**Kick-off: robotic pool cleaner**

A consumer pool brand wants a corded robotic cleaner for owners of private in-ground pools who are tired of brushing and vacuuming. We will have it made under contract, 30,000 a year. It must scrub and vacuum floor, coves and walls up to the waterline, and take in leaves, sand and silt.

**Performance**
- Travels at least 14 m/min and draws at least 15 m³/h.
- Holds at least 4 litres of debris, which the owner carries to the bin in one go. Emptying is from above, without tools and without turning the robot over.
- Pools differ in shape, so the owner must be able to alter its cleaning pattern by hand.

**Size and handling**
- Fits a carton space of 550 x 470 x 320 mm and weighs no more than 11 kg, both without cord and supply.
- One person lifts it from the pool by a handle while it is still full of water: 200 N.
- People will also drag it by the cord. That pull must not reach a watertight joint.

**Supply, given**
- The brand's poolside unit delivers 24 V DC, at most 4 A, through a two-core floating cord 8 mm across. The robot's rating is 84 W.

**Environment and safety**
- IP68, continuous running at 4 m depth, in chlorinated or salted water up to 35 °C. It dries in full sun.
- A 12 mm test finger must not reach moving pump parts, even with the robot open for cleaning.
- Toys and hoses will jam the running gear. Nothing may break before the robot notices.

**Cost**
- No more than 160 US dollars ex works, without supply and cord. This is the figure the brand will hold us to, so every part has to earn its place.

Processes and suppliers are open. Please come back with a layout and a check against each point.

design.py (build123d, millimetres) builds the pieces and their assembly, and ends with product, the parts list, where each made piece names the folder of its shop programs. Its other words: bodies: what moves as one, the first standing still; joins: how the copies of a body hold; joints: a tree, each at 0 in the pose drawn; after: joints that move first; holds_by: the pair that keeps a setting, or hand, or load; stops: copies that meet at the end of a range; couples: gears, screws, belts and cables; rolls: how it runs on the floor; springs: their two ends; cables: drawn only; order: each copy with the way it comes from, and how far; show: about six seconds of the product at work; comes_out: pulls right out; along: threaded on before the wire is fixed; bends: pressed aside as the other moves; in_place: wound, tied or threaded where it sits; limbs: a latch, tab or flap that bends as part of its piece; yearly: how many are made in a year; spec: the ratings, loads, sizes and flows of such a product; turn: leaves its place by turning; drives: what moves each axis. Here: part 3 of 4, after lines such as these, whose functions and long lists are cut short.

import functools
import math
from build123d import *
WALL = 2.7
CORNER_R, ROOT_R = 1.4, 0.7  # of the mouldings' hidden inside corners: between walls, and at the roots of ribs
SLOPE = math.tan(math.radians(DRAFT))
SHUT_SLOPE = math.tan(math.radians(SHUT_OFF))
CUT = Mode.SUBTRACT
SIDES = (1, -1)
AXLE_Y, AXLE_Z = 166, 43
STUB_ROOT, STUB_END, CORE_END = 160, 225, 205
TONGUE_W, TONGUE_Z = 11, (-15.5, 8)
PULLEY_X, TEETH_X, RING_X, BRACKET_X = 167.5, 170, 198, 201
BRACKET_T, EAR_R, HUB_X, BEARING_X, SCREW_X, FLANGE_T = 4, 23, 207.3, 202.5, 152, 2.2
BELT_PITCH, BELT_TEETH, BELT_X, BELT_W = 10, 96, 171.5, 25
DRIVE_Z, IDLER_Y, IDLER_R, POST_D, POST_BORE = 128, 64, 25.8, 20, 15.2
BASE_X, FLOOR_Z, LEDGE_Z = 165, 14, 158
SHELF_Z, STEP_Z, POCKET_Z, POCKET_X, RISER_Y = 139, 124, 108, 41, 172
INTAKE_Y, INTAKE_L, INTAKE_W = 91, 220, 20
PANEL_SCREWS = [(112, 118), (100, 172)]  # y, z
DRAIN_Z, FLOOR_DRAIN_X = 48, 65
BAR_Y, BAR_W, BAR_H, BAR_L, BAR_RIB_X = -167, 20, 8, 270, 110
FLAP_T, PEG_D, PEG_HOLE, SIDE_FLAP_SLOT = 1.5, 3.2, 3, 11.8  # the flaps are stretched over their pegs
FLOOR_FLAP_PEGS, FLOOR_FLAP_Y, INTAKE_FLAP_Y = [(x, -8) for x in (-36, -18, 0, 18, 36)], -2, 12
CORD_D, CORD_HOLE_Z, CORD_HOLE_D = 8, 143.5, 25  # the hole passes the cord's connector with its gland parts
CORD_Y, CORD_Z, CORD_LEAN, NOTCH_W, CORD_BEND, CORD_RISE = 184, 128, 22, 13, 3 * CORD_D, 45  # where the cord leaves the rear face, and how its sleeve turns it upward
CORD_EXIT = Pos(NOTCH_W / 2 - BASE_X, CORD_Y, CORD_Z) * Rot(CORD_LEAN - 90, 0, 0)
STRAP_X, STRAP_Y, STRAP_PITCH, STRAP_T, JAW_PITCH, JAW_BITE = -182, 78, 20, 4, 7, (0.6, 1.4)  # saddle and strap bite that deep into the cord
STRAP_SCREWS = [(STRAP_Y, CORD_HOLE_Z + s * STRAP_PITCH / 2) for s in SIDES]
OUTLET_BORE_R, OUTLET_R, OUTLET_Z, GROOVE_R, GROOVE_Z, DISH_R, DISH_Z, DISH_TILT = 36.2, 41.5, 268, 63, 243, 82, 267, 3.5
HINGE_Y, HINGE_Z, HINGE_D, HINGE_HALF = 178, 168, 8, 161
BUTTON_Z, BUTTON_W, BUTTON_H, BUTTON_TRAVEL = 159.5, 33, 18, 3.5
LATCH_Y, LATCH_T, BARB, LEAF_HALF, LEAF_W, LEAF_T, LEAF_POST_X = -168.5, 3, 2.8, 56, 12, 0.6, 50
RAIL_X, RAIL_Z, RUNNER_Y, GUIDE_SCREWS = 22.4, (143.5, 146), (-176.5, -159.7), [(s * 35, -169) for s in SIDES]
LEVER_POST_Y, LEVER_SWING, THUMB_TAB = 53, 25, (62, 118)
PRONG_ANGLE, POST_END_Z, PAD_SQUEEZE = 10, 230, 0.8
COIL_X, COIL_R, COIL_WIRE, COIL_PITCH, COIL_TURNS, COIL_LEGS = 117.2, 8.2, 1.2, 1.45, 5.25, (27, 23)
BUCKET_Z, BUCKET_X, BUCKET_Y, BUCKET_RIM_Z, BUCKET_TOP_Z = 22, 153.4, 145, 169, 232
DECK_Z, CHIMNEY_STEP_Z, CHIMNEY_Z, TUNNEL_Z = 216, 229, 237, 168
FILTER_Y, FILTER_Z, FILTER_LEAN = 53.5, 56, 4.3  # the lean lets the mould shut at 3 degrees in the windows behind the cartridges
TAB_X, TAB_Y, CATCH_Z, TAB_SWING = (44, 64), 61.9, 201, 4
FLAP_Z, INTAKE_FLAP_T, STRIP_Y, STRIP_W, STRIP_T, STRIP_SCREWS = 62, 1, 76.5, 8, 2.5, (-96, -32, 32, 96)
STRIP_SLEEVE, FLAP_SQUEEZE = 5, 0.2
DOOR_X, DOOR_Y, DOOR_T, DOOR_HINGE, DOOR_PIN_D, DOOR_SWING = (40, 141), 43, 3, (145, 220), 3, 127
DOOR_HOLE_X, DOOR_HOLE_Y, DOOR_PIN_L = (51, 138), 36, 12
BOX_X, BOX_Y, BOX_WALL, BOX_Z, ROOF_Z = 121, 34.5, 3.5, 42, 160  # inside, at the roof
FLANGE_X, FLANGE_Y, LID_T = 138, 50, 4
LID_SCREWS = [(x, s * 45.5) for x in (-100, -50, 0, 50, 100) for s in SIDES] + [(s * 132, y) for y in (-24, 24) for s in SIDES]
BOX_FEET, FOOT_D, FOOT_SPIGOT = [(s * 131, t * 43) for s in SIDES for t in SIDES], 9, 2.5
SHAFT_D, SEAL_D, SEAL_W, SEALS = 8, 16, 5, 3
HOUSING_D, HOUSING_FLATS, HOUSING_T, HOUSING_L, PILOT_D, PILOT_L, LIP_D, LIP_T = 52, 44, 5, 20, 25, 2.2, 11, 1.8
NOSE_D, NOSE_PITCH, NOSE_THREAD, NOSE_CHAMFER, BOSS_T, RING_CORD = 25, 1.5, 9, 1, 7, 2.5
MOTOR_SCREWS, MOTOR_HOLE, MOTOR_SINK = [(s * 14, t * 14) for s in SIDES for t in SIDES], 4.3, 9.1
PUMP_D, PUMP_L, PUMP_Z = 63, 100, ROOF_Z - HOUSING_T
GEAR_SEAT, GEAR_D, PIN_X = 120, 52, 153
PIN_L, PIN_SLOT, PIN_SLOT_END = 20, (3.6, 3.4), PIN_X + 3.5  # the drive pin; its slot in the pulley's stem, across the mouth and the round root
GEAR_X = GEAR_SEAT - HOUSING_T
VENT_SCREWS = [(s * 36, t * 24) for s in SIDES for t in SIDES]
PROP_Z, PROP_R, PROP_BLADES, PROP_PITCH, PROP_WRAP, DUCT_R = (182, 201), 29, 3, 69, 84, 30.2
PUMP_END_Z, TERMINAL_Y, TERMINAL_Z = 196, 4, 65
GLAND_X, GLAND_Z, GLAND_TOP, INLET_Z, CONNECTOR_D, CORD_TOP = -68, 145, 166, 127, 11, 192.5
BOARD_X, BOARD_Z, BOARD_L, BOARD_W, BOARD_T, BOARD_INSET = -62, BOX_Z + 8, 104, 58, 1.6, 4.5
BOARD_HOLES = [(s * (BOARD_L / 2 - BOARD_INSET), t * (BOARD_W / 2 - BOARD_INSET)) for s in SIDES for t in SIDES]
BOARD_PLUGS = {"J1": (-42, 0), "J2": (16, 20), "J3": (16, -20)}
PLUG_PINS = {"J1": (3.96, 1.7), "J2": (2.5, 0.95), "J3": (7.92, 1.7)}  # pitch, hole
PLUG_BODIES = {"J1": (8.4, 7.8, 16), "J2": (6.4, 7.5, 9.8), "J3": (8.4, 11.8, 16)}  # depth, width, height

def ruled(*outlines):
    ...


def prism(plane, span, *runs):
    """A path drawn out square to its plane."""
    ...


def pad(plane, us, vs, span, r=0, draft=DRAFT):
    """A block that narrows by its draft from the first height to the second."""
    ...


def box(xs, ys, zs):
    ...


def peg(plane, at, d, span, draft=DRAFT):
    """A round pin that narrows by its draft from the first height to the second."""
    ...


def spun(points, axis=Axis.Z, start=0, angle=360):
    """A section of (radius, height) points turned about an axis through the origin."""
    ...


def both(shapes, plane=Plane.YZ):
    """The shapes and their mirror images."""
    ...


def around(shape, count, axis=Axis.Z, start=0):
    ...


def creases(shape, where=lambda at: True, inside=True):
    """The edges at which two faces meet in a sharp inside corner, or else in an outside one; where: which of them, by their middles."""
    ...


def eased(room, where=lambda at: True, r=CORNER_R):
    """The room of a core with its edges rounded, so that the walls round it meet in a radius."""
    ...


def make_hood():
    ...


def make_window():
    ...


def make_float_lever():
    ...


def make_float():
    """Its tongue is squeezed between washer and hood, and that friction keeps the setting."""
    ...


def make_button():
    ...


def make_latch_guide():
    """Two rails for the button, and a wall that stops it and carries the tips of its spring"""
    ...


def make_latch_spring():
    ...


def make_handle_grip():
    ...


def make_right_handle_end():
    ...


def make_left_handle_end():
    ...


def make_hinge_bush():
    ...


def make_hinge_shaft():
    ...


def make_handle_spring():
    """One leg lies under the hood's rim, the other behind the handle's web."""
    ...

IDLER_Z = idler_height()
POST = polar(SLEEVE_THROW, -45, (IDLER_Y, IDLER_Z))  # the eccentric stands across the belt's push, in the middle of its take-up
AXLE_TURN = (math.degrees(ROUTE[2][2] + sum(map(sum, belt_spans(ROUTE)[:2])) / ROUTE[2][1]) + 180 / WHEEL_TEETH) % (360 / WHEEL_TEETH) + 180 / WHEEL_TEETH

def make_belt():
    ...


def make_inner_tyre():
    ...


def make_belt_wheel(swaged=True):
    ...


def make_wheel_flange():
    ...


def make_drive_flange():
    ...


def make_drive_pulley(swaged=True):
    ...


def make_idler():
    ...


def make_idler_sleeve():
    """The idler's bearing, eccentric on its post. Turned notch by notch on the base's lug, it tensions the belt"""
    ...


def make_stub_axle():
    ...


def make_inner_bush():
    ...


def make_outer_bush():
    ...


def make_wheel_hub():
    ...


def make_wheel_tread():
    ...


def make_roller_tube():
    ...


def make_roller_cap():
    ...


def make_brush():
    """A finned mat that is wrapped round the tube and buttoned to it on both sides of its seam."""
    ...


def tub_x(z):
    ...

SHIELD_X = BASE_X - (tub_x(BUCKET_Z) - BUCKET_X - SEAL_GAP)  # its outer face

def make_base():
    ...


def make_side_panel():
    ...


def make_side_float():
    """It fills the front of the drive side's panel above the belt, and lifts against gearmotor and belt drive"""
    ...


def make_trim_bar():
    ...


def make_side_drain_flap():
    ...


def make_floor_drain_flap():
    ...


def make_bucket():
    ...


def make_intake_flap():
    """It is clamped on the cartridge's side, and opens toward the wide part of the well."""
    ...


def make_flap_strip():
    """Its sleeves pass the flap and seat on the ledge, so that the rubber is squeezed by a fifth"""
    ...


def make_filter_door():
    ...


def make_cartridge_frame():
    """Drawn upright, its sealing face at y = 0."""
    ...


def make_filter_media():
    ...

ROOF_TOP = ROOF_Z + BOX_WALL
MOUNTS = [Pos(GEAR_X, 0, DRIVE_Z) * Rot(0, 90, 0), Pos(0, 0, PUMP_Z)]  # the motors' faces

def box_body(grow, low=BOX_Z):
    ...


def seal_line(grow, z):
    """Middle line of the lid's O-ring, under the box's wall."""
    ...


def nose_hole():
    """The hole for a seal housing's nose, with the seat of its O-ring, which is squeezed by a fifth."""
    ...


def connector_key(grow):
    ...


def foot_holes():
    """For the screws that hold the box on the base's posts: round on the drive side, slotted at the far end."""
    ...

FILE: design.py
def make_seal_housing():
    seat, end = HOUSING_L - LIP_T, NOSE_D / 2 - NOSE_CHAMFER
    with BuildPart() as housing:
        # The motor's pilot and the seat of three 8 x 16 x 5 lip seals are bored in line
        with BuildSketch(Plane.XZ):
            inside = [(LIP_D / 2, HOUSING_L), (LIP_D / 2, seat), (SEAL_D / 2, seat), (SEAL_D / 2, PILOT_L + 0.8), (SEAL_D / 2 + 0.3, PILOT_L), (PILOT_D / 2, PILOT_L), (PILOT_D / 2, 0.4), (PILOT_D / 2 + 0.4, 0)]
            Polygon((HOUSING_D / 2, 0), (HOUSING_D / 2, HOUSING_T), (NOSE_D / 2, HOUSING_T), (NOSE_D / 2, HOUSING_L - NOSE_CHAMFER), (end, HOUSING_L), *inside, align=None)
        revolve(axis=Axis.Z)
        # Two flats, by which the box's ribs take the motor's torque
        add(box((-HOUSING_D, HOUSING_D), (-HOUSING_FLATS / 2, HOUSING_FLATS / 2), (0, HOUSING_L)), mode=Mode.INTERSECT)
        with Locations(Plane.XY.offset(HOUSING_T)):
            with Locations(MOTOR_SCREWS):
                CounterSinkHole(MOTOR_HOLE / 2, MOTOR_SINK / 2, HOUSING_T, 90)
    return housing.part

def make_motor_box():
    with BuildPart() as housing:
        add([box_body(BOX_WALL), pad(Plane.XY, (-FLANGE_X, FLANGE_X), (-FLANGE_Y, FLANGE_Y), (BOX_Z, BOX_Z + LID_T), 7)])
        # Bosses of the lid screws, tied to the wall by ribs
        add([peg(Plane.XY, at, 7.6, (BOX_Z + 1, BOX_Z + 17)) for at in LID_SCREWS])
        add([pad(Plane.XY, (x - 1.2, x + 1.2), (y * 0.8, y), (BOX_Z + 1, BOX_Z + 16)) if abs(y) > BOX_Y else pad(Plane.XY, (x * 0.94, x), (y - 1.2, y + 1.2), (BOX_Z + 1, BOX_Z + 16)) for x, y in LID_SCREWS])
        add([pad(Plane.XY, (x - 2, x + 2), (s * 35, s * 43.2), (BOX_Z + 1, 138)) for x in (-75, -30, -20, 20, 30, 75) for s in SIDES])
        add([mount * peg(Plane.XY, (0, 0), NOSE_D + 11, (HOUSING_T + 2, HOUSING_T + BOSS_T)) for mount in MOUNTS])
        fillet(creases(housing.part, lambda at: abs(at.X) < 80 and BOX_Z + 20 < at.Z < 130), ROOT_R)
        add(eased(box_body(0, BOX_Z - 1), lambda at: at.Z > ROOF_Z - 1), mode=CUT)
        # Two ribs on which the gearmotor's seal housing seats, and the ribs beside the flats of both
        flat = HOUSING_FLATS / 2 + 0.3
        seat = [(BOX_X + 2, DRIVE_Z - 17), (GEAR_SEAT, DRIVE_Z - 15), (GEAR_SEAT, DRIVE_Z + 21.5), (GEAR_SEAT - 0.2, ROOF_Z + 1), (BOX_X + 2, ROOF_Z + 1)]
        add(both([prism(Plane.XZ, (-21, -14), *seat) & pad(Plane.XY, (GEAR_X, BOX_X + 3), (15, 20), (ROOF_Z + 1, DRIVE_Z - 17))], Plane.XZ))
        add(both([pad(Plane.XY, (GEAR_X + 0.5, BOX_X + 2), (flat - 0.3, flat + 3), (ROOF_Z + 1, DRIVE_Z - 16)), pad(Plane.XY, (-14, 14), (flat, flat + 2.6), (ROOF_Z + 1, PUMP_Z + 0.5))], Plane.XZ))
        # Bosses of the vent tube, well of the cord's gland
        add([peg(Plane.XY, at, 7.6, (ROOF_Z + 1, ROOF_Z - 11)) for at in VENT_SCREWS])
        add(Pos(GLAND_X, 0, 0) * spun([(0, INLET_Z - 3), (8.4, INLET_Z - 3), (8.7, GLAND_Z - 3), (12.6, GLAND_Z - 3), (13, ROOF_Z), (13.3, ROOF_TOP), (13.2, GLAND_TOP), (0, GLAND_TOP)]))
        # The well takes the cord's connector, which a key leads onto its pins, and is tapped M20 x 1.5 for the seal plug
        bore = CONNECTOR_D / 2 + 0.15
        well = spun([(0, INLET_Z - 4), (3.96, INLET_Z - 4), (3.96, INLET_Z), (bore, INLET_Z), (bore + 0.2, GLAND_Z), (9.05, GLAND_Z), (9.25, GLAND_TOP - 12.5), (10, GLAND_TOP - 12.5), (10, GLAND_TOP + 1), (0, GLAND_TOP + 1)])
        add(Pos(GLAND_X, 0, 0) * (well - Pos(0, 0, INLET_Z) * connector_key(0)), mode=CUT)
        add([*(mount * nose_hole() for mount in MOUNTS),
             *(peg(Plane.XY, at, 2.9, (BOX_Z - 1, BOX_Z + 14.5)) for at in LID_SCREWS), *foot_holes(),
             *(peg(Plane.XY, at, 2.9, (ROOF_TOP + 1, ROOF_Z - 8.5)) for at in VENT_SCREWS)], mode=CUT)
    return housing.part


def make_box_lid():
    with BuildPart() as lid:
        add(pad(Plane.XY, (-FLANGE_X, FLANGE_X), (-FLANGE_Y, FLANGE_Y), (BOX_Z, BOX_Z - LID_T), 7))
        # Spigot that locates it in the box, ribs, and bosses of the board
        add(ruled(seal_line(-2, BOX_Z - 1), seal_line(-2.5, BOX_Z + 4)) - ruled(seal_line(-4.4, BOX_Z - 2), seal_line(-4.2, BOX_Z + 5)))
        add([pad(Plane.XY, (x - 1.1, x + 1.1), (-BOX_Y + 0.3, BOX_Y - 0.3), (BOX_Z - 1, BOX_Z + 3.5)) for x in (-80, -40, 0, 40, 80)])
        add([peg(Plane.XY, (BOARD_X + x, y), 6.4, (BOX_Z - 1, BOARD_Z)) for x, y in BOARD_HOLES])
        # A collar locates the box on a post of the base at the drive side; two cheeks beside the far post clock it, and leave its length free
        bore, under, (x, y) = FOOT_D / 2 + 0.07, BOX_Z - LID_T, BOX_FEET[0]
        collar = [(bore, 0.5), (bore, 0.5 - FOOT_SPIGOT), (bore + 0.5, -FOOT_SPIGOT), (bore + 1.9, -FOOT_SPIGOT), (bore + 2, 0.5)]
        add([Pos(x, y, under) * spun(collar), *(Pos(-x, y, under) * cheek for cheek in both([prism(Plane.YZ, (-2, 4), *collar)], Plane.XZ))])
        add(Solid.extrude(Face(seal_line(1.7, BOX_Z), [seal_line(-1.7, BOX_Z)]), (0, 0, -2)), mode=CUT)
        add([*(peg(Plane.XY, at, 3.9, (BOX_Z + 1, BOX_Z - LID_T - 1), 0) for at in LID_SCREWS), *foot_holes(),
             *(peg(Plane.XY, (BOARD_X + x, y), 2.3, (BOARD_Z, BOX_Z - 1.2)) for x, y in BOARD_HOLES)], mode=CUT)
    return lid.part


def make_lid_ring():
    line = seal_line(0, BOX_Z - 1)
    with BuildPart() as ring:
        with BuildSketch(Plane(line @ 0, z_dir=line % 0)):
            Circle(2.62 / 2)
        sweep(path=line)
    return ring.part


def make_control_board():
    with BuildPart() as board:
        with BuildSketch():
            Rectangle(BOARD_L, BOARD_W)
            with Locations(BOARD_HOLES):
                Circle(1.6, mode=CUT)
            for ref, (pitch, hole) in PLUG_PINS.items():
                with Locations(BOARD_PLUGS[ref]), GridLocations(0, pitch, 1, 2):
                    Circle(hole / 2, mode=CUT)
        extrude(amount=BOARD_T)
    return board.part


def make_vent_tube():
    foot = ROOF_TOP + 3
    rib = ruled(*[Wire.make_polygon([(r, way * (1.15 - (z - foot) * SLOPE), z) for r, z in ((33.8, foot - 1), (37.2, foot - 1), (34.4, 192), (32, 192), (32, 183), (32.8, 183))]) for way in SIDES])
    with BuildPart() as vent:
        add(spun([(DUCT_R + 0.3, 183), (DUCT_R + 2.5, 183), (DUCT_R + 2.2, 207), (DUCT_R + 1.5, 208), (DUCT_R, 208)]))
        with BuildSketch(Plane.XY.offset(ROOF_TOP)):
            Circle(37.5)
            for x, y in VENT_SCREWS:
                with Locations((x * 0.9, y * 0.9)):
                    SlotCenterToCenter(math.hypot(x, y) * 0.2, 10, rotation=math.degrees(math.atan2(y, x)))
            Circle(33.85, mode=CUT)
            with Locations(VENT_SCREWS):
                Circle(1.95, mode=CUT)
        extrude(amount=3)
        add(around(rib, 24, start=7.5))
        # Finger guard over the propeller
        with BuildSketch(Plane.XY.offset(205)):
            for r in (21, 11):
                Circle(r + 1)
                Circle(r - 1, mode=CUT)
            with PolarLocations(0, 4, angular_range=180):
                Rectangle(2 * DUCT_R + 1.5, 2)
            Circle(4)
        extrude(amount=3)
    return vent.part


def blade(under=None, reach=PROP_R):
    """One left-hand helical blade, which lifts the water when it turns anticlockwise from above; with under, all from its middle down to that height, spreading downward."""
    def section(k):
        z = PROP_Z[0] + 0.4 + PROP_PITCH * PROP_WRAP / 360 * k / 6
        low, high, spread = (z, z + 2.1, 0) if under is None else (under, z + 1, (z + 1 - under) * SHUT_SLOPE)
        y = spread * (1 - k / 3)
        return Wire.make_polygon([(6, y, low), (reach + spread, y, low), (reach, 0, high), (6, 0, high)]).rotate(Axis.Z, -PROP_WRAP * k / 6)
    return Solid.make_loft([section(k) for k in range(7)])


def make_propeller():
    low, top = PROP_Z
    with BuildPart() as propeller:
        # The hub is drafted one way above the blades and the other way under them
        add(peg(Plane.XY, (0, 0), 14, (low, top), 1))
        add(around(blade(low - 1) & peg(Plane.XY, (0, 0), 14.2, (low, top), -1), PROP_BLADES))
        add(around(blade(), PROP_BLADES))
        # D-bore for the 8 mm shaft
        add(peg(Plane.XY, (0, 0), SHAFT_D + 0.35, (low - 1, PUMP_END_Z)) - prism(Plane.XZ, (-5, 5), (3.18, low - 1), (6, low - 1), (6, top), (2.99, top)), mode=CUT)
        add(peg(Plane.XY, (0, 0), 4.4, (PUMP_END_Z - 1, top + 1), 0), mode=CUT)
    return propeller.part


def make_cord_strap():
    """Its two teeth press the cord down between the saddle's three jaws."""
    with BuildPart() as strap:
        add(pad(Plane.XY, (-STRAP_PITCH / 2 - 6, STRAP_PITCH / 2 + 6), (-JAW_PITCH - 2, JAW_PITCH + 2), (0, STRAP_T), 3))
        add([pad(Plane.XY, (-CORD_D / 2, CORD_D / 2), (s * JAW_PITCH / 2 - 1.4, s * JAW_PITCH / 2 + 1.4), (0, -JAW_BITE[1]), draft=20) for s in SIDES])
        add([peg(Plane.XY, (s * STRAP_PITCH / 2, 0), 3.9, (-1, STRAP_T + 1), 0) for s in SIDES], mode=CUT)
    return strap.part


# ---------------------------------------------------------------- bought parts
def turned(*points, axis=Axis.Z):
    with BuildPart() as part:
        add(spun(points, axis))
    return part.part


def make_ring(bore, outside, thick):
    return turned((bore / 2, 0), (outside / 2, 0), (outside / 2, thick), (bore / 2, thick))


def make_screw(d, length, head, high, tip):
    """A pan head screw with a cross recess; tip is (diameter, length) of its point."""
    with BuildPart() as screw:
        add(spun([(0, -length), (tip[0] / 2, -length), (d / 2, tip[1] - length), (d / 2, 0), (head / 2, 0), (head / 2, high / 2), (head * 0.31, high), (0, high)]))
        add([prism(plane, (-d / 10, d / 10), (-d / 2, high + 0.1), (0, high * 0.3), (d / 2, high + 0.1)) for plane in (Plane.XZ, Plane.YZ)], mode=CUT)
    return screw.part


def make_tapping(d, length):
    return make_screw(d, length, round(1.9 * d, 1), round(0.83 * d, 2), (0.2 * d, 0.8 * d))


def make_m4(length):
    return make_screw(4, length, 8, 3.1, (3.1, 0.5))


def make_m5(length):
    return make_screw(5, length, 9.5, 3.7, (3.8, 0.6))


def make_countersunk(d, length):
    with BuildPart() as screw:
        add(spun([(0, -length), (0.4 * d, -length), (d / 2, 0.1 * d - length), (d / 2, -0.62 * d), (1.12 * d, 0), (0, 0)]))
        with BuildSketch():
            RegularPolygon(0.3125 * d, 6, major_radius=False)
        extrude(amount=-0.4 * d, mode=CUT)
    return screw.part


def make_o_ring(bore, cord):
    with BuildPart() as ring:
        Torus((bore + cord) / 2, cord / 2)
    return ring.part


def make_locknut():
    with BuildPart() as nut:
        add(make_ring(NOSE_D, NOSE_D + 12, 1.5))
        with BuildSketch(Plane.XY.offset(1.5)):
            RegularPolygon(15, 6, major_radius=False)
            Circle(NOSE_D / 2, mode=CUT)
        extrude(amount=4)
    return nut.part


def motor_face(face, depth):
    """A motor's pilot and the bore of its shaft, as (radius, height) points."""
    return [(PILOT_D / 2 - 0.02, face), (PILOT_D / 2 - 0.02, face + PILOT_L - 0.2), (4.05, face + PILOT_L - 0.2), (4.05, face - depth), (0, face - depth)]


def make_gearmotor():
    with BuildPart() as motor:
        add(spun([(0, 35), (7, 35), (7, 38), (20, 38), (21, 39), (21, 81), (GEAR_D / 2, 81), (GEAR_D / 2, GEAR_X), *motor_face(GEAR_X, 14)], Axis.X))
        add([box((34.5, 39), (y - 1.5, y + 1.5), (-14.4, -13.6)) for y in (-8, 8)])
        add([peg(Plane.YZ, at, 4, (GEAR_X, GEAR_X - 10), 0) for at in MOTOR_SCREWS], mode=CUT)
    return motor.part


def make_gearmotor_shaft():
    with BuildPart() as shaft:
        add(spun([(0, GEAR_X - 14), (4, GEAR_X - 14), (4, PIN_X + 4.2), (3.4, PIN_X + 5), (0, PIN_X + 5)], Axis.X))
        add(peg(Plane.XZ, (PIN_X, 0), 2.98, (-5, 5), 0), mode=CUT)
    return shaft.part


def make_pump_motor():
    low = PUMP_Z - PUMP_L + 2
    with BuildPart() as motor:
        add(spun([(0, low - 4), (10, low - 4), (10, low), (PUMP_D / 2 - 1, low), (PUMP_D / 2, low + 1), (PUMP_D / 2, PUMP_Z), *motor_face(PUMP_Z, 20)]))
        add([box((-36, -30), (s * TERMINAL_Y - 1.5, s * TERMINAL_Y + 1.5), (TERMINAL_Z - 0.4, TERMINAL_Z + 0.4)) for s in SIDES])
        add([peg(Plane.XY, at, 4, (PUMP_Z, PUMP_Z - 10), 0) for at in MOTOR_SCREWS], mode=CUT)
    return motor.part


def make_pump_shaft():
    with BuildPart() as shaft:
        add(spun([(0, PUMP_Z - 20), (4, PUMP_Z - 20), (4, PUMP_END_Z - 0.6), (3.4, PUMP_END_Z), (2, PUMP_END_Z), (2, PUMP_END_Z - 10), (0, PUMP_END_Z - 10)]))
        add(box((3, 5), (-5, 5), (PROP_Z[0] - 0.5, PUMP_END_Z + 1)), mode=CUT)
    return shaft.part


def make_lip_seal():
    return turned((SHAFT_D / 2 - 0.1, 0.8), (5.2, 0), (SEAL_D / 2 + 0.1, 0), (SEAL_D / 2 + 0.1, SEAL_W), (6.8, SEAL_W), (6.6, 1.4), (5.4, 1.4), (5, 4), (SHAFT_D / 2 - 0.1, 3.4))


def make_pin(d, length):
    return turned((0, 0), (d / 2 - 0.3, 0), (d / 2, 0.3), (d / 2, length - 0.3), (d / 2 - 0.3, length), (0, length))


def make_seal_plug():
    with BuildPart() as plug:
        add(make_ring(CORD_D + 0.4, 20, 10.5))
        with BuildSketch(Plane.XY.offset(10.5)):
            RegularPolygon(10, 6, major_radius=False)
            Circle(CORD_D / 2 + 1, mode=CUT)
        extrude(amount=4)
    return plug.part


def contact_pins():
    """Of two sizes, so that the cord plugs in one way only."""
    return [peg(Plane.XY, (0, y), d, (1.5, 7.5), 0) for y, d in ((-2.2, 2), (2.2, 1.5))]


def make_cord_inlet():
    with BuildPart() as inlet:
        add([spun([(0, -5), (3.7, -5), (4, -4.5), (4, 0), (CONNECTOR_D / 2, 0), (CONNECTOR_D / 2, 1.5), (0, 1.5)]), *contact_pins()])
        # Cavities in which the leads are crimped to the pins
        add([connector_key(0.15), *(peg(Plane.XY, (0, s * 2), 2.4, (-6, 1), 0) for s in SIDES)], mode=CUT)
    return inlet.part


def make_cord_connector():
    with BuildPart() as connector:
        add(peg(Plane.XY, (0, 0), CONNECTOR_D, (1.5, GLAND_Z - INLET_Z - 0.3), 0))
        add([connector_key(0.15), *contact_pins()], mode=CUT)
    return connector.part


def make_wall_grommet():
    bore, groove = CORD_D / 2 + 0.1, CORD_HOLE_D / 2 + 0.05
    return turned((bore, -5), (6.5, -5), (8, -2), (groove + 2.5, -2), (groove + 2.5, 0), (groove, 0), (groove, 3), (groove + 1, 3), (groove - 0.6, 5.5), (bore, 5.5))


def make_cord_sleeve():
    """A grooved grommet whose tail turns the cord upward."""
    bore, groove, collar = CORD_D / 2, NOTCH_W / 2 + 0.05, NOTCH_W / 2 + 2
    with BuildPart() as sleeve:
        add(spun([(bore, -5), (collar, -5), (collar, -WALL - 0.3), (groove, -WALL - 0.3), (groove, 0), (collar, 0), (collar, 2), (bore, 2)]))
        with BuildSketch(Plane.XY.offset(2)):
            Circle(bore + 1.8)
            Circle(bore, mode=CUT)
        revolve(axis=Axis((0, -CORD_BEND, 2), (1, 0, 0)), revolution_arc=CORD_RISE)
    return sleeve.part


def make_plug(ref):
    depth, width, height = PLUG_BODIES[ref]
    with BuildPart() as plug:
        Box(depth, width, height, align=(Align.CENTER, Align.CENTER, Align.MIN))
        # Latch
        add(box((0, depth / 2 + 1.2), (-1.5, 1.5), (3, height - 2)))
    return plug.part


# ---------------------------------------------------------------- assembly
AXLES = [Pos(0, s * AXLE_Y, AXLE_Z) * Rot(s * AXLE_TURN, 0, 0) for s in (-1, 1)]  # front, rear
HANDS = [Location(), Rot(0, 0, 180)]  # right, left
HUBS = [axle * hand for axle in AXLES for hand in HANDS]
DRIVE, HINGE = Pos(0, 0, DRIVE_Z), Pos(0, HINGE_Y, HINGE_Z)
CARTRIDGES = [hand * Pos(0, FILTER_Y + 0.12, FILTER_Z) * Rot(FILTER_LEAN, 0, 0) for hand in HANDS]
TO_X, TO_MINUS_X, TO_Y, DOWN = Rot(0, 90, 0), Rot(0, -90, 0), Rot(-90, 0, 0), Rot(180, 0, 0)  # turn a part's z that way
SEATS = [Pos(0, s * AXLE_Y, AXLE_Z) * hand for s in (-1, 1) for hand in HANDS]
HEADERS = {ref: Pos(BOARD_X + x, y, BOARD_Z + BOARD_T) for ref, (x, y) in BOARD_PLUGS.items()}
SLEEVE_TIP = CORD_EXIT * Pos(0, -CORD_BEND, 2) * Rot(CORD_RISE, 0, 0) * Pos(0, CORD_BEND, 0)
PANEL_SCREW_PLACES = [hand * Pos(tub_x(z - 4), s * y, z) * TO_MINUS_X for hand in HANDS for y, z in PANEL_SCREWS for s in SIDES]

if __name__ == "__main__":
    panel, side_flap, floor_flap, intake_flap = make_side_panel(), make_side_drain_flap(), make_floor_drain_flap(), make_intake_flap()
    stub, inner_bush, outer_bush, belt_wheel, wheel_flange = make_stub_axle(), make_inner_bush(), make_outer_bush(), make_belt_wheel(), make_wheel_flange()
    hub, tread, tyre, tube, cap, brush, idler = make_wheel_hub(), make_wheel_tread(), make_inner_tyre(), make_roller_tube(), make_roller_cap(), make_brush(), make_idler()
    frame, media, door, hinge_bush = make_cartridge_frame(), make_filter_media(), make_filter_door(), make_hinge_bush()
    lip_seal, washer, gland_washer, door_pin = make_lip_seal(), make_ring(4.3, 12, 1), make_ring(CORD_D + 0.4, 17.8, 1.5), make_pin(DOOR_PIN_D, DOOR_PIN_L)
    panel_screw, box_screw, lid_screw, vent_screw, small_screw = make_tapping(4.2, 38), make_tapping(4.2, 19), make_tapping(3.5, 16), make_tapping(3.5, 13), make_tapping(2.9, 9.5)
    wheel_screw, roller_screw, motor_screw, end_screw, guide_screw = make_m5(20), make_m5(35), make_countersunk(4, 12), make_m4(10), make_tapping(2.9, 13)
    idler_sleeve, flap_strip, seal_housing, nose_ring, locknut = make_idler_sleeve(), make_flap_strip(), make_seal_housing(), make_o_ring(NOSE_D, RING_CORD), make_locknut()
    assembly = Compound(children=[
        Location() * make_base(),  # Base-1
        *[hand * panel for hand in HANDS],  # Side panel
        *[place * panel_screw for place in PANEL_SCREW_PLACES],  # Panel screw
        *[hand * Pos(SHIELD_X, 0, DRAIN_Z) * Rot(90, 90, 0) * side_flap for hand in HANDS],  # Side drain flap
        *[Pos(s * FLOOR_DRAIN_X, FLOOR_FLAP_Y, FLOOR_Z - FLAP_T) * floor_flap for s in SIDES],  # Floor drain flap
        Pos(0, BAR_Y, POCKET_Z - WALL - BAR_H / 2) * make_trim_bar(),  # Trim bar-1
        Location() * make_side_float(),  # Side float-1
        CORD_EXIT * make_cord_sleeve(),  # Cord sleeve-1
        Pos(-SHIELD_X, 0, CORD_HOLE_Z) * TO_X * make_wall_grommet(),  # Cord grommet-1
        Location() * make_motor_box(),  # Motor box-1
        Location() * make_box_lid(),  # Box lid-1
        Location() * make_lid_ring(),  # Lid O-ring-1
        *[Pos(x, y, BOX_Z - LID_T) * DOWN * lid_screw for x, y in LID_SCREWS],  # Lid screw
        *[Pos(x, y, BOX_Z + LID_T) * box_screw for x, y in BOX_FEET],  # Box screw
        Pos(BOARD_X, 0, BOARD_Z) * make_control_board(),  # Control board-1
        *[Pos(BOARD_X + x, y, BOARD_Z + BOARD_T) * small_screw for x, y in BOARD_HOLES],  # Board screw
        HEADERS["J1"] * make_plug("J1"),  # Plug-1
        HEADERS["J2"] * make_plug("J2"),  # Drive plug-1
        HEADERS["J3"] * make_plug("J3"),  # Pump plug-1
        DRIVE * make_gearmotor(),  # Gearmotor-1
        DRIVE * make_gearmotor_shaft(),  # Gearmotor shaft-1
        Location() * make_pump_motor(),  # Pump motor-1
        Location() * make_pump_shaft(),  # Pump shaft-1
        *[mount * seal_housing for mount in MOUNTS],  # Seal housing
        *[mount * Pos(*at, HOUSING_T - (MOTOR_SINK - 2.24 * 4) / 2) * motor_screw for mount in MOUNTS for at in MOTOR_SCREWS],  # Motor screw
        *[mount * Pos(0, 0, HOUSING_L - LIP_T - k * SEAL_W) * lip_seal for mount in MOUNTS for k in range(1, SEALS + 1)],  # Lip seal
        *[mount * Pos(0, 0, HOUSING_T + 2 + RING_CORD / 2) * nose_ring for mount in MOUNTS],  # Housing O-ring
        *[mount * Pos(0, 0, HOUSING_T + BOSS_T) * locknut for mount in MOUNTS],  # Housing nut
        Pos(PIN_X, -PIN_L / 2, DRIVE_Z) * TO_Y * make_pin(3, PIN_L),  # Drive pin-1
        Location() * make_propeller(),  # Propeller-1
        Pos(0, 0, PROP_Z[1]) * end_screw,  # Propeller screw-1
        Location() * make_vent_tube(),  # Vent tube-1
        *[Pos(x, y, ROOF_TOP + 3) * vent_screw for x, y in VENT_SCREWS],  # Vent screw
        Pos(GLAND_X, 0, INLET_Z) * make_cord_inlet(),  # Cord inlet-1
        Pos(GLAND_X, 0, INLET_Z) * make_cord_connector(),  # Cord connector-1
        *[Pos(GLAND_X, 0, GLAND_Z + z) * gland_washer for z in (0, 9)],  # Gland washer
        Pos(GLAND_X, 0, GLAND_Z + 0.75) * make_ring(CORD_D, 18, 9),  # Gland seal-1
        Pos(GLAND_X, 0, GLAND_TOP - 10.5) * make_seal_plug(),  # Seal plug-1
        Pos(STRAP_X, STRAP_Y, CORD_HOLE_Z) * TO_MINUS_X * make_cord_strap(),  # Cord strap-1
        *[Pos(STRAP_X - STRAP_T, *at) * TO_MINUS_X * lid_screw for at in STRAP_SCREWS],  # Strap screw
        DRIVE * make_drive_pulley(),  # Drive pulley-1
        DRIVE * make_drive_flange(),  # Drive flange-1
        DRIVE * Pos(BEARING_X, 0, 0) * TO_X * make_ring(12, 14.9, 5),  # Bearing inner ring-1
        DRIVE * Pos(BEARING_X, 0, 0) * TO_X * make_ring(15.3, 21, 5),  # Bearing outer ring-1
        *[Pos(0, s * POST[0], POST[1]) * Rot(s * 45, 0, 0) * idler_sleeve for s in (-1, 1)],  # Idler sleeve
        *[Pos(0, s * IDLER_Y, IDLER_Z) * idler for s in (-1, 1)],  # Idler
        Location() * make_belt(),  # Belt-1
        *[place * stub for place in HUBS],  # Stub axle
        *[place * inner_bush for place in (*SEATS, DRIVE)],  # Inner bush
        *[place * outer_bush for place in SEATS],  # Outer bush
        *[place * belt_wheel for place in HUBS],  # Belt wheel
        *[place * wheel_flange for place in HUBS],  # Wheel flange
        *[place * tyre for place in HUBS[1::2]],  # Inner tyre
        *[place * hub for place in HUBS],  # Wheel hub
        *[place * tread for place in HUBS],  # Wheel tread
        *[place * Pos(STUB_END + 3, 0, 0) * TO_X * wheel_screw for place in HUBS],  # Wheel screw
        *[place * tube for place in AXLES],  # Roller tube
        *[place * brush for place in AXLES],  # Brush
        *[place * cap for place in HUBS],  # Roller cap
        *[place * Pos(SCREW_X, 0, TONGUE_Z[0]) * DOWN * roller_screw for place in HUBS],  # Roller screw
        Location() * make_bucket(),  # Bucket-1
        *[hand * Pos(0, STRIP_Y, FLAP_Z) * intake_flap for hand in HANDS],  # Intake flap
        *[hand * Pos(0, STRIP_Y, FLAP_Z) * flap_strip for hand in HANDS],  # Flap strip
        *[hand * Pos(x, STRIP_Y, FLAP_Z + INTAKE_FLAP_T - FLAP_SQUEEZE + STRIP_T) * small_screw for hand in HANDS for x in STRIP_SCREWS],  # Flap screw
        *[place * frame for place in CARTRIDGES],  # Cartridge frame
        *[place * media for place in CARTRIDGES],  # Filter media
        *[hand * door for hand in HANDS],  # Filter door
        *[hand * Pos(DOOR_HINGE[0], y, DOOR_HINGE[1]) * TO_Y * door_pin for hand in HANDS for y in (-41, 41 - DOOR_PIN_L)],  # Door pin
        Location() * make_hood(),  # Hood-1
        Location() * make_window(),  # Window-1
        Location() * make_float_lever(),  # Float lever-1
        Location() * make_float(),  # Float-1
        Pos(0, LEVER_POST_Y, POST_END_Z - 1.2) * make_ring(4.3, 20, 1.2),  # Float washer-1
        Pos(0, LEVER_POST_Y, POST_END_Z - 1.2) * DOWN * lid_screw,  # Float screw-1
        Location() * make_button(),  # Button-1
        Pos(0, LATCH_Y + LATCH_T, BUTTON_Z) * make_latch_spring(),  # Latch spring-1
        Pos(0, LATCH_Y + LATCH_T + LEAF_T, BUTTON_Z) * TO_Y * small_screw,  # Latch screw-1
        Location() * make_latch_guide(),  # Latch guide-1
        *[Pos(*at, RAIL_Z[0]) * DOWN * guide_screw for at in GUIDE_SCREWS],  # Guide screw
        HINGE * make_hinge_shaft(),  # Hinge shaft-1
        *[HINGE * hand * Pos(HINGE_HALF, 0, 0) * TO_X * washer for hand in HANDS],  # Hinge washer
        *[HINGE * hand * Pos(HINGE_HALF + 1, 0, 0) * TO_X * end_screw for hand in HANDS],  # Hinge screw
        *[HINGE * hand * hinge_bush for hand in HANDS],  # Hinge bush
        Location() * make_handle_grip(),  # Handle grip-1
        Location() * make_right_handle_end(),  # Right handle end-1
        Location() * make_left_handle_end(),  # Left handle end-1
        HINGE * make_handle_spring(),  # Handle spring-1
    ])


# ---------------------------------------------------------------- product
def made(name, material, finish, **more):
    return {name: {"folder": name.lower().replace(" ", "_"), "material": material, "finish": finish, **more}}


def copies(name, *numbers):
    return [f"{name}-{n}" for n in numbers]


def put(names, way, travel):
    return {"put": names if isinstance(names, list) else [names], "from": list(way), "travel": travel}


def axle_copies(n):
    ends = (2 * n - 1, 2 * n)
    return [c for name in ("Stub axle", "Belt wheel", "Wheel flange", "Wheel hub", "Wheel tread", "Wheel screw", "Roller cap", "Roller screw") for c in copies(name, *ends)] \
        + [f"{name}-{n}" for name in ("Inner tyre", "Roller tube", "Brush")]


def tapped(d, pitch, start, end, male=False):
    return {"male": male, "d": d, "pitch": pitch, "from": list(start), "to": list(end)}


def way_of(place, local):
    return tuple(round(v, 4) for v in (place * Pos(local)).position - place.position)


def plug_pole(ref, side):
    """Where a lead leaves its plug."""
    return tuple((HEADERS[ref] * Pos(0, math.copysign(PLUG_PINS[ref][0] / 2, side), PLUG_BODIES[ref][2])).position)


def cable(d, finish, *points):
    return {"d": d, "finish": finish, "through": [["frame", list(at), list(way)] for at, way in points]}


UP, UNDER, RIGHT, LEFT, BACK, FORE = (0, 0, 1), (0, 0, -1), (1, 0, 0), (-1, 0, 0), (0, 1, 0), (0, -1, 0)
OUT = [RIGHT, LEFT, RIGHT, LEFT]
BLACK, GREY, PEARL, BLUE, LIGHT = "#1b1c1e plastic", "#33363a plastic", "#dcd8da plastic", "#3f6cc0 plastic", "#d9d4d6 plastic"
GEARMOTOR = "DC gear motor 22 V 14 W 55 rpm, 52 mm"
PUMP_MOTOR = "DC motor 24 V 63 W 2700 rpm, 63 mm"
PLUG_COPIES = ["Plug-1", "Drive plug-1", "Pump plug-1"]
PLUGS = [(BOARD_X + x, y) for x, y in BOARD_PLUGS.values()]
FLAP_SCREWS = copies("Flap screw", *range(1, 2 * len(STRIP_SCREWS) + 1))
LEADS = [("red plastic", -2), ("black plastic", 2)]
CORD_X = STRAP_X + CORD_D / 2  # under the strap
LEAD_Z = PUMP_Z - PUMP_L + 0.5  # the gearmotor's leads pass under the pump motor's rim

product = {
    "name": "Corded robotic pool cleaner",
    "yearly": 30000,
    "pieces": {
        **made("Base", "ABS", GREY), **made("Side panel", "ABS", GREY), **made("Hood", "ASA", PEARL), **made("Window", "PC", "clear"),
        **made("Float", "foam", BLACK), **made("Float lever", "ASA", GREY), **made("Button", "acetal (POM)", BLACK), **made("Latch guide", "ABS", BLACK),
        **made("Latch spring", "stainless spring steel 301", "stainless steel", flexible=True),
        **made("Hinge shaft", "stainless steel 316", "stainless steel"), **made("Hinge bush", "acetal (POM)", BLACK),
        **made("Handle grip", "ASA", BLUE), **made("Right handle end", "ASA", BLUE), **made("Left handle end", "ASA", BLUE),
        **made("Handle spring", "stainless spring steel 301", "stainless steel", flexible=True),
        **made("Bucket", "ABS", BLACK), **made("Filter door", "ABS", GREY), **made("Cartridge frame", "ABS", BLACK),
        **made("Intake flap", "rubber EPDM", "black rubber"), **made("Side drain flap", "rubber EPDM", "black rubber"), **made("Floor drain flap", "rubber EPDM", "black rubber"),
        **made("Flap strip", "ABS", BLACK), **made("Trim bar", "foam", "#c8c8c8 plastic"), **made("Side float", "foam", BLACK),
        **made("Motor box", "PP-GF30", BLACK, threads=[tapped(20, 1.5, (GLAND_X, 0, GLAND_TOP), (GLAND_X, 0, GLAND_TOP - 12.5))]), **made("Box lid", "PP-GF30", BLACK),
        **made("Control board", "FR4", "#1f6b3a plastic"), **made("Propeller", "PP-GF30", LIGHT), **made("Vent tube", "ABS", BLACK), **made("Cord strap", "PP-GF30", BLACK),
        **made("Seal housing", "brass CW617N", "brass", threads=[tapped(NOSE_D, NOSE_PITCH, (0, 0, HOUSING_L), (0, 0, HOUSING_L - NOSE_THREAD), True)]),
        **made("Drive pulley", "acetal (POM)", BLACK, set=True), **made("Drive flange", "acetal (POM)", BLACK), **made("Idler", "acetal (POM)", BLACK), **made("Idler sleeve", "HDPE", BLACK),
        **made("Stub axle", "acetal (POM)", BLACK), **made("Inner bush", "HDPE", BLACK), **made("Outer bush", "HDPE", BLACK),
        **made("Belt wheel", "acetal (POM)", BLACK, set=True), **made("Wheel flange", "acetal (POM)", BLACK), **made("Inner tyre", "TPU", LIGHT),
        **made("Wheel hub", "ABS", LIGHT), **made("Wheel tread", "TPU", LIGHT),
        **made("Roller tube", "PVC", BLACK), **made("Roller cap", "acetal (POM)", BLACK), **made("Brush", "TPU", "#55585a plastic"),
        "Belt": {"bought": "endless timing belt 25 T10/960, polyurethane with aramid cords and a lugged back", "finish": LIGHT, "material": "TPU", "grams": 130},
        "Gearmotor": {"bought": GEARMOTOR, "finish": "zinc steel", "material": "mild steel S235", "grams": 700,
                      "threads": [tapped(4, 0.7, (GEAR_X, y, z), (GEAR_X - 10, y, z)) for y, z in MOTOR_SCREWS]},
        "Gearmotor shaft": {"bought": GEARMOTOR, "finish": "stainless steel", "material": "stainless steel 316", "grams": 20},
        "Pump motor": {"bought": PUMP_MOTOR, "finish": "zinc steel", "material": "mild steel S235", "grams": 1230,
                       "threads": [tapped(4, 0.7, (x, y, PUMP_Z), (x, y, PUMP_Z - 10)) for x, y in MOTOR_SCREWS]},
        "Pump shaft": {"bought": PUMP_MOTOR, "finish": "stainless steel", "material": "stainless steel 316", "grams": 20,
                       "threads": [tapped(4, 0.7, (0, 0, PUMP_END_Z), (0, 0, PUMP_END_Z - 10))]},
        "Lip seal": {"bought": "radial shaft seal 8 x 16 x 5 FKM", "finish": "black rubber", "material": "rubber FKM", "grams": 2},
        "Lid O-ring": {"bought": "O-ring AS568-170, 196.52 x 2.62 NBR", "finish": "black rubber", "material": "rubber NBR", "grams": 4},
        "Housing O-ring": {"bought": "ORING 25x2.5", "finish": "black rubber", "material": "rubber EPDM"},

        "Housing nut": {"bought": "flanged locknut M25 x 1.5, brass", "finish": "brass", "material": "brass CW617N", "grams": 18, "threads": [tapped(NOSE_D, NOSE_PITCH, (0, 0, 0), (0, 0, 5.5))]},
        "Bearing inner ring": {"bought": "BEARING 6801", "material": "stainless steel 316"}, "Bearing outer ring": {"bought": "BEARING 6801", "material": "stainless steel 316"},
        "Filter media": {"bought": "pleated cellulose and polyester filter pack, 5 micron", "finish": "#b4b0b2 plastic", "material": "felt", "grams": 70},
        # Each is a soldered header and the plug that latches on it, drawn as one
        "Plug": {"bought": "keyed plug and header JST VH 2-pole 10 A", "finish": "white plastic", "material": "PA6", "grams": 2},
        "Drive plug": {"bought": "keyed plug and header JST XA 2-pole 3 A", "finish": "white plastic", "material": "PA6", "grams": 1},
        "Pump plug": {"bought": "keyed plug and header JST VH 3-way with 2 poles, B2P3-VH, 10 A", "finish": "white plastic", "material": "PA6", "grams": 2.5},
        "Cord inlet": {"bought": "keyed 2-pole pin insert 10 A, 11 mm, with leads", "finish": "white plastic", "material": "PA6", "grams": 2},
        "Cord connector": {"bought": "2-pole cord housing 11 mm with crimped socket contacts 10 A", "finish": "white plastic", "material": "PA6", "grams": 2},
        "Seal plug": {"bought": "cord gland pressure screw M20 x 1.5", "finish": "white plastic", "material": "PA6", "grams": 4, "threads": [tapped(20, 1.5, (0, 0, 10.5), (0, 0, 0), True)]},
        "Gland seal": {"bought": "cord gland sealing ring 8 x 18 x 9", "finish": "black rubber", "material": "rubber NBR", "grams": 2},
        "Gland washer": {"bought": "cord gland thrust washer 8.4 x 18, nylon", "finish": "white plastic", "material": "PA6", "grams": 0.4},
        "Cord grommet": {"bought": "push-in cable grommet, bore 8, for a 25 mm hole in a 3 mm wall", "finish": "black rubber", "material": "rubber EPDM", "grams": 5},
        "Cord sleeve": {"bought": "angled bend relief grommet for 8 mm cord, for a 13 mm slot in a 3 mm wall", "finish": "black rubber", "material": "rubber EPDM", "grams": 3},
        "Hinge washer": {"bought": "wide washer 4.3 x 12 x 1 A4", "finish": "stainless steel", "material": "stainless steel 316", "grams": 0.8},
        "Float washer": {"bought": "wide washer 4.3 x 20 x 1.2 A4", "finish": "stainless steel", "material": "stainless steel 316", "grams": 3},
        # Its grooves bite into the bucket's lug; they are not drawn
        "Door pin": {"bought": "grooved pin ISO 8741 3 x 12 A4", "finish": "stainless steel", "material": "stainless steel 316", "grams": 0.7},
        **{name: {"bought": f"thread-forming pan head screw M5 x {length} A4", "finish": "stainless steel", "material": "stainless steel 316", "grams": grams,
                  "threads": [tapped(5, -0.8, (0, 0, 0), (0, 0, -length), True)]} for name, length, grams in (("Wheel screw", 20, 4.5), ("Roller screw", 35, 7))},
        # Motor, propeller and hinge screws go in with threadlocker
        **{name: {"bought": size, "finish": "stainless steel", "material": "stainless steel 316"} for name, size in {
            "Panel screw": "TAPPING 4.2x38", "Box screw": "TAPPING 4.2x19", "Lid screw": "TAPPING 3.5x16", "Vent screw": "TAPPING 3.5x13", "Strap screw": "TAPPING 3.5x16",
            "Board screw": "TAPPING 2.9x9.5", "Latch screw": "TAPPING 2.9x9.5", "Float screw": "TAPPING 3.5x16", "Propeller screw": "ISO7045 M4x10",
            "Flap screw": "TAPPING 2.9x9.5", "Guide screw": "TAPPING 2.9x13", "Motor screw": "ISO10642 M4x12", "Hinge screw": "ISO7045 M4x10", "Drive pin": f"ISO2338 3x{PIN_L}"}.items()},
    },
    "bodies": {
        "frame": ["Base-1"],
        "drive": ["Gearmotor shaft-1", "Drive pin-1", "Drive pulley-1", "Drive flange-1", "Bearing inner ring-1"],
        "front axle": axle_copies(1), "rear axle": axle_copies(2), "front idler": ["Idler-1"], "rear idler": ["Idler-2"],
        "propeller": ["Pump shaft-1", "Propeller-1", "Propeller screw-1"],
        "hood": ["Hood-1", "Window-1", "Latch guide-1", *copies("Guide screw", 1, 2)],
        "button": ["Button-1", "Latch spring-1", "Latch screw-1"],
        "float": ["Float lever-1", "Float-1", "Float washer-1", "Float screw-1"],
        "handle": ["Handle grip-1", "Right handle end-1", "Left handle end-1", "Hinge bush-1", "Hinge bush-2", "Handle spring-1"],
        "bucket": ["Bucket-1", *(c for name in ("Intake flap", "Flap strip", "Cartridge frame", "Filter media") for c in copies(name, 1, 2)), *FLAP_SCREWS, *copies("Door pin", 1, 2, 3, 4)],
        "right door": ["Filter door-1"], "left door": ["Filter door-2"],
    },
    "joins": [
        *([c, "Base-1", "press"] for c in (*copies("Side drain flap", 1, 2), *copies("Floor drain flap", 1, 2), "Cord sleeve-1", "Cord grommet-1")), ["Trim bar-1", "Base-1", "glue"],
        *([c, "Base-1", "press"] for c in (*copies("Inner bush", 1, 2, 3, 4, 5), *copies("Outer bush", 1, 2, 3, 4), "Side float-1")),
        *([f"Lip seal-{k + 1}", f"Seal housing-{k // SEALS + 1}", "press"] for k in range(2 * SEALS)),
        *([c, "Control board-1", "solder"] for c in PLUG_COPIES),
        ["Cord inlet-1", "Motor box-1", "press"], ["Cord connector-1", "Cord inlet-1", "press"], *([c, "Bucket-1", "press"] for c in copies("Door pin", 1, 2, 3, 4)),
        ["Drive pin-1", "Gearmotor shaft-1", "press"], ["Drive pulley-1", "Drive flange-1", "stake"],
        ["Bearing inner ring-1", "Drive pulley-1", "press"], ["Bearing outer ring-1", "Side panel-1", "press"],
        *(join for n in range(1, 5) for join in ([f"Belt wheel-{n}", f"Wheel flange-{n}", "stake"], [f"Wheel tread-{n}", f"Wheel hub-{n}", "overmould"], [f"Roller cap-{n}", f"Roller tube-{(n + 1) // 2}", "press"])),
        *(join for n in (1, 2) for join in ([f"Brush-{n}", f"Roller tube-{n}", "press"], [f"Inner tyre-{n}", f"Belt wheel-{2 * n}", "press"],
                                            [f"Filter media-{n}", f"Cartridge frame-{n}", "glue"])),
        ["Window-1", "Hood-1", "snap"], ["Right handle end-1", "Handle grip-1", "glue"], ["Left handle end-1", "Handle grip-1", "glue"],
        ["Hinge bush-1", "Right handle end-1", "press"], ["Hinge bush-2", "Left handle end-1", "press"],
    ],
    "joints": [
        {"name": "drive", "type": "hinge", "on": "frame", "moves": "drive", "at": [PULLEY_X, 0, DRIVE_Z], "axis": RIGHT},
        *({"name": name, "type": "hinge", "on": "frame", "moves": name, "at": [0, s * AXLE_Y, AXLE_Z], "axis": RIGHT} for name, s in (("front axle", -1), ("rear axle", 1))),
        *({"name": name, "type": "hinge", "on": "frame", "moves": name, "at": [BELT_X, s * IDLER_Y, IDLER_Z], "axis": RIGHT} for name, s in (("front idler", -1), ("rear idler", 1))),
        {"name": "propeller", "type": "hinge", "on": "frame", "moves": "propeller", "at": [0, 0, PROP_Z[0]], "axis": UP},
        {"name": "hood", "type": "hinge", "on": "frame", "moves": "hood", "at": [0, HINGE_Y, HINGE_Z], "axis": LEFT, "range": [0, 90], "after": {"button": BUTTON_TRAVEL}, "holds_by": ["Button-1", "Base-1"]},
        {"name": "button", "type": "slide", "on": "hood", "moves": "button", "at": [0, LATCH_Y - 10, BUTTON_Z], "axis": BACK, "range": [0, BUTTON_TRAVEL], "holds_by": ["Latch spring-1", "Latch guide-1"]},
        {"name": "float", "type": "hinge", "on": "hood", "moves": "float", "at": [0, 0, GROOVE_Z], "axis": UP, "range": [-LEVER_SWING, LEVER_SWING], "holds_by": ["Float-1", "Hood-1"]},
        {"name": "handle", "type": "hinge", "on": "hood", "moves": "handle", "at": [0, HINGE_Y, HINGE_Z], "axis": LEFT, "range": [0, 90]},
        {"name": "bucket", "type": "slide", "on": "frame", "moves": "bucket", "at": [0, 0, BUCKET_Z], "axis": UP, "range": [0, 200], "comes_out": True, "holds_by": "hand", "after": {"button": BUTTON_TRAVEL, "hood": 90}},
        *({"name": name, "type": "hinge", "on": "bucket", "moves": name, "at": [s * DOOR_HINGE[0], 0, DOOR_HINGE[1]], "axis": [0, s, 0], "range": [0, DOOR_SWING],
           "after": {"button": BUTTON_TRAVEL, "hood": 90, f"door tab {2 * n - 1}": TAB_SWING, f"door tab {2 * n}": TAB_SWING}, "holds_by": [f"Filter door-{n}", f"Cartridge frame-{n}"]} for name, s, n in (("right door", 1, 1), ("left door", -1, 2))),
    ],
    "stops": [
        {"joint": "hood", "at": 90, "between": ["Hood-1", "Base-1"]},
        {"joint": "button", "at": 0, "between": ["Button-1", "Hood-1"]}, {"joint": "button", "at": BUTTON_TRAVEL, "between": ["Button-1", "Latch guide-1"]},
        *({"joint": "float", "at": s * LEVER_SWING, "between": ["Float lever-1", "Hood-1"]} for s in SIDES),
        {"joint": "handle", "at": 0, "between": ["Right handle end-1", "Hood-1"]}, {"joint": "handle", "at": 90, "between": ["Right handle end-1", "Base-1"]},
        {"joint": "bucket", "at": 0, "between": ["Bucket-1", "Base-1"]},
        *({"joint": name, "at": at, "between": [f"Filter door-{n}", "Bucket-1"]} for name, n in (("right door", 1), ("left door", 2)) for at in (0, DOOR_SWING)),
    ],
    "couples": [
        {"follows": "front axle", "drive": "drive", "between": ["Belt wheel-1", "Drive pulley-1"], "belt": "Belt-1"},
        {"follows": "rear axle", "drive": "drive", "between": ["Belt wheel-3", "Drive pulley-1"], "belt": "Belt-1"},
        *({"follows": name, "drive": "drive", "between": [f"Idler-{n}", "Drive pulley-1"], "belt": "Belt-1", "crossed": True} for name, n in (("front idler", 1), ("rear idler", 2))),
    ],
    "limbs": [
        *({"name": f"door tab {2 * n - (s > 0)}", "of": f"Filter door-{n}", "box": [[TAB_X[0] - 1, s * 65 - 5, CATCH_Z - 6], [TAB_X[1] + 1, s * 65 + 5, DECK_Z - 1]],
           "at": [hand * sum(TAB_X) / 2, hand * s * TAB_Y, DECK_Z - 1], "axis": [hand * s, 0, 0], "range": [0, TAB_SWING]} for n, hand in enumerate(SIDES, 1) for s in SIDES),
        *({"name": name, "of": f"Intake flap-{n}", "box": [[-INTAKE_L, STRIP_W / 2 + 1, -1], [INTAKE_L, 40, INTAKE_FLAP_T + 1]],
           "at": [0, hand * (STRIP_Y + STRIP_W / 2 + 1), FLAP_Z + INTAKE_FLAP_T / 2], "axis": [hand, 0, 0], "range": [0, 60]} for n, hand, name in ((1, 1, "rear flap"), (2, -1, "front flap"))),
    ],
    "bends": [["Latch spring-1", "Latch guide-1"]],
    "springs": [{"copy": "Handle spring-1", "from": ["hood", [COIL_X, HINGE_Y - COIL_LEGS[0], HINGE_Z - COIL_R]],
                 "to": ["handle", [COIL_X + COIL_TURNS * COIL_PITCH, HINGE_Y + COIL_R, HINGE_Z + COIL_LEGS[1]]]}],
    "rolls": {"along": FORE, "wheels": [[name, f"Wheel tread-{n}"] for name, n in (("front axle", 1), ("front axle", 2), ("rear axle", 3), ("rear axle", 4))], "driven_by": "front axle"},
    "drives": [
        {"joint": "drive", "by": ["Gearmotor-1", "Gearmotor shaft-1"], "rated": 1.2, "peak": 2.4, "speed": 330},
        {"joint": "propeller", "by": ["Pump motor-1", "Pump shaft-1"], "rated": 0.15, "peak": 0.22, "speed": 16200},
    ],
    # Rails: 24 V DC, 4 A from the poolside supply (its switch and 3 A mains breaker are the stop, and it trips on overload), by the two-core floating cord,
    # its connector in the gland, and two leads to J1 and the 5 A time-lag fuse; 5 V, 20 mA from U1 for the controller, two tilt switches and the thermistor, all on the board.
    # Gearmotor, 0.63 A, chopped at 1.28 A: bridge U3 with its shunt, J2, red and black leads. Pump motor, 2.62 A: switch Q1 with shunt and flyback diode, J3, red and black leads.
    # The pump gives its peak, 3.8 A in the winding, only under 70 % duty: the controller keeps its draw from the rail to 2.7 A, and so the sum to 4 A.
    # There are no brakes or encoders. Each pair of leads has a plug that fits its own header only, and a loop, so that it is plugged in with the lid held off the box.
    # The cord comes finished, with connector, gland parts, grommet and sleeve on it: its end goes through the wall's hole, and the rest is laid in from the side.
    "cables": [
        cable(CORD_D, "#4f7fc4 plastic", ((GLAND_X, 0, GLAND_Z - 0.3), UP), ((GLAND_X, 0, CORD_TOP - 25), UP), ((GLAND_X - 25, 0, CORD_TOP), LEFT), ((-105, 0, CORD_TOP), LEFT), ((-129.5, 0, (CORD_TOP + CORD_HOLE_Z) / 2), UNDER),
              ((-154, 0, CORD_HOLE_Z), LEFT), ((-162, 0, CORD_HOLE_Z), LEFT), ((-187, 25, CORD_HOLE_Z), BACK), ((CORD_X, STRAP_Y - 12, CORD_HOLE_Z), BACK), ((CORD_X, STRAP_Y + 12, CORD_HOLE_Z), BACK), ((-171, 136, 129.5), (0.25, 1, -0.35)),
              *((tuple(place.position), way_of(place, UP)) for place in (CORD_EXIT * Pos(0, 0, -5), CORD_EXIT * Pos(0, 0, 2), SLEEVE_TIP)), ((-165, 250, 178), BACK), ((-130, 390, 20), (0.4, 1, -0.8))),
        *(cable(2.2, colour, ((GLAND_X, dy, INLET_Z + 1), UNDER), ((GLAND_X, dy, 95), UNDER), ((GLAND_X - 9, dy, 86), LEFT), ((GLAND_X - 18, dy, 95), UP), ((GLAND_X - 18, dy, 130), UP), ((GLAND_X - 27, dy, 139), LEFT),
                ((PLUGS[0][0], dy, 130), UNDER), (plug_pole("J1", dy), UNDER)) for colour, dy in LEADS),
        *(cable(1.8, colour, (plug_pole("J2", dy), UP), ((PLUGS[1][0], PLUGS[1][1] + dy, 110), UP), ((PLUGS[1][0] - 8, PLUGS[1][1] + dy, 118), LEFT), ((PLUGS[1][0] - 16, PLUGS[1][1] + dy, 110), UNDER),
                ((PLUGS[1][0] - 16, 29.5 + dy, LEAD_Z + 8), UNDER), ((PLUGS[1][0] - 8, 29.5 + dy, LEAD_Z), RIGHT), ((22, 29.5 + dy, LEAD_Z), RIGHT), ((34, 25 + dy, 72), UP),
                ((35, 22 + dy, 84), UP), ((36, 4 * dy, DRIVE_Z - 14), UP)) for colour, dy in LEADS),
        *(cable(2.2, colour, (plug_pole("J3", dy), UP), ((PLUGS[2][0], PLUGS[2][1] + dy, 115), UP), ((PLUGS[2][0], PLUGS[2][1] / 2 - dy / 2, 125 - 1.5 * dy), BACK),
                ((PLUGS[2][0], -dy * TERMINAL_Y / 2, 115), UNDER), ((PLUGS[2][0], -dy * TERMINAL_Y / 2, TERMINAL_Z + 9), UNDER), ((-36, -dy * TERMINAL_Y / 2, TERMINAL_Z), RIGHT)) for colour, dy in LEADS),
    ],
    "order": [
        {"group": "lid", "steps": [{"put": ["Box lid-1"]},
                                   {"group": "board", "steps": [{"put": ["Control board-1"]}, put(PLUG_COPIES, UP, 20)]}, put("@board", UP, 20),
                                   put(copies("Board screw", 1, 2, 3, 4), UP, 15), put("Lid O-ring-1", UP, 10)]},
        # A thin fitting sleeve leads the seals' lips over each shaft's flat or cross hole
        *({"group": name, "steps": [{"put": [f"Seal housing-{n}"]}, *(put(f"Lip seal-{SEALS * (n - 1) + k}", way_of(MOUNTS[n - 1], UNDER), 25) for k in range(1, SEALS + 1)),
                                    put(motor, way_of(MOUNTS[n - 1], UNDER), 50), put(copies("Motor screw", *range(4 * n - 3, 4 * n + 1)), way_of(MOUNTS[n - 1], UP), 20)]}
          for n, name, motor in ((1, "drive unit", ["Gearmotor-1", "Gearmotor shaft-1"]), (2, "pump unit", ["Pump motor-1", "Pump shaft-1"]))),
        {"group": "motor box", "steps": [
            {"put": ["Motor box-1"]},
            {"put": ["@drive unit"], "path": [[-45, 0, 0], [0, 0, -140]]}, put("Housing O-ring-1", RIGHT, 45), put("Housing nut-1", RIGHT, 45),
            put("@pump unit", UNDER, 175), put("Housing O-ring-2", UP, 45), put("Housing nut-2", UP, 45),
            put("Drive pin-1", BACK, 20), put("Cord inlet-1", UP, 50), put("@lid", UNDER, 40), put(copies("Lid screw", *range(1, len(LID_SCREWS) + 1)), UNDER, 20),
            put("Propeller-1", UP, 25), put("Propeller screw-1", UP, 15), put("Vent tube-1", UP, 45), put(copies("Vent screw", 1, 2, 3, 4), UP, 50)]},
        *({"group": f"belt wheel {n}", "steps": [{"put": [f"Belt wheel-{n}"]}, *([put(f"Inner tyre-{n // 2}", LEFT, 40)] if n % 2 == 0 else []), put(f"Wheel flange-{n}", OUT[n - 1], 10)]} for n in range(1, 5)),
        {"group": "drive pulley", "steps": [{"put": ["Drive pulley-1"]}, put("Drive flange-1", RIGHT, 15), put(["Bearing inner ring-1", "Bearing outer ring-1"], RIGHT, 10)]},
        *({"group": f"wheel {n}", "steps": [{"put": [f"Wheel hub-{n}"]}, put(f"Wheel tread-{n}", OUT[n - 1], 45)]} for n in range(1, 5)),
        *({"group": f"roller {n}", "steps": [{"put": [f"Roller tube-{n}"]}, put(f"Roller cap-{2 * n - 1}", RIGHT, 20), put(f"Roller cap-{2 * n}", LEFT, 20), {"put": [f"Brush-{n}"], "in_place": "wound"}]} for n in (1, 2)),
        *({"group": f"cartridge {n}", "steps": [{"put": [f"Cartridge frame-{n}"]}, put(f"Filter media-{n}", way_of(CARTRIDGES[n - 1], BACK), 25)]} for n in (1, 2)),
        {"group": "bucket", "steps": [{"put": ["Bucket-1"]}, put(copies("Intake flap", 1, 2), UP, 200), put(copies("Flap strip", 1, 2), UP, 200), put(FLAP_SCREWS, UP, 200),
                                      *(put(f"@cartridge {n}", way_of(place, UP), 190) | {"turn": {"at": list(place.position), "axis": list(way_of(place, LEFT)), "angle": 0.8}} for n, place in enumerate(CARTRIDGES, 1)),
                                      put("Filter door-1", UP, 40), put("Filter door-2", UP, 40), put(copies("Door pin", 1, 4), FORE, 15), put(copies("Door pin", 2, 3), BACK, 15)]},
        {"group": "latch", "steps": [{"put": ["Button-1"]}, put("Latch spring-1", BACK, 20), put("Latch screw-1", BACK, 20), put("Latch guide-1", BACK, 30)]},
        {"group": "hood", "steps": [{"put": ["Hood-1"]}, put("Window-1", UP, 70), put("Float lever-1", UP, 60), put("Float-1", UNDER, 150), put("Float washer-1", UNDER, 120), put("Float screw-1", UNDER, 130),
                                    {"put": ["@latch"], "path": [[0, 8, 0], [0, 0, -70]]}, put(copies("Guide screw", 1, 2), UNDER, 40)]},
        {"group": "handle", "steps": [{"put": ["Handle grip-1"]}, put("Right handle end-1", RIGHT, 20), put("Left handle end-1", LEFT, 20),
                                      put("Hinge bush-1", LEFT, 30), put("Hinge bush-2", RIGHT, 30), put("Handle spring-1", LEFT, 30)]},
        {"put": ["Base-1"]},
        put(copies("Floor drain flap", 1, 2), UNDER, 10), put("Trim bar-1", UNDER, 110), put("Side drain flap-1", RIGHT, 50), put("Side drain flap-2", LEFT, 50),
        {"put": ["@motor box"], "path": [[0, 0, FOOT_SPIGOT + 0.5], [-4, 0, 0], [0, 0, 200]]}, put(copies("Box screw", 1, 2, 3, 4), UP, 190),
        *(put(c, UP, 45) for c in ("Cord connector-1", "Gland washer-1", "Gland seal-1", "Gland washer-2", "Seal plug-1")),
        *(put(c, LEFT, 30) for c in ("Cord grommet-1", "Cord sleeve-1", "Cord strap-1", copies("Strap screw", 1, 2))),
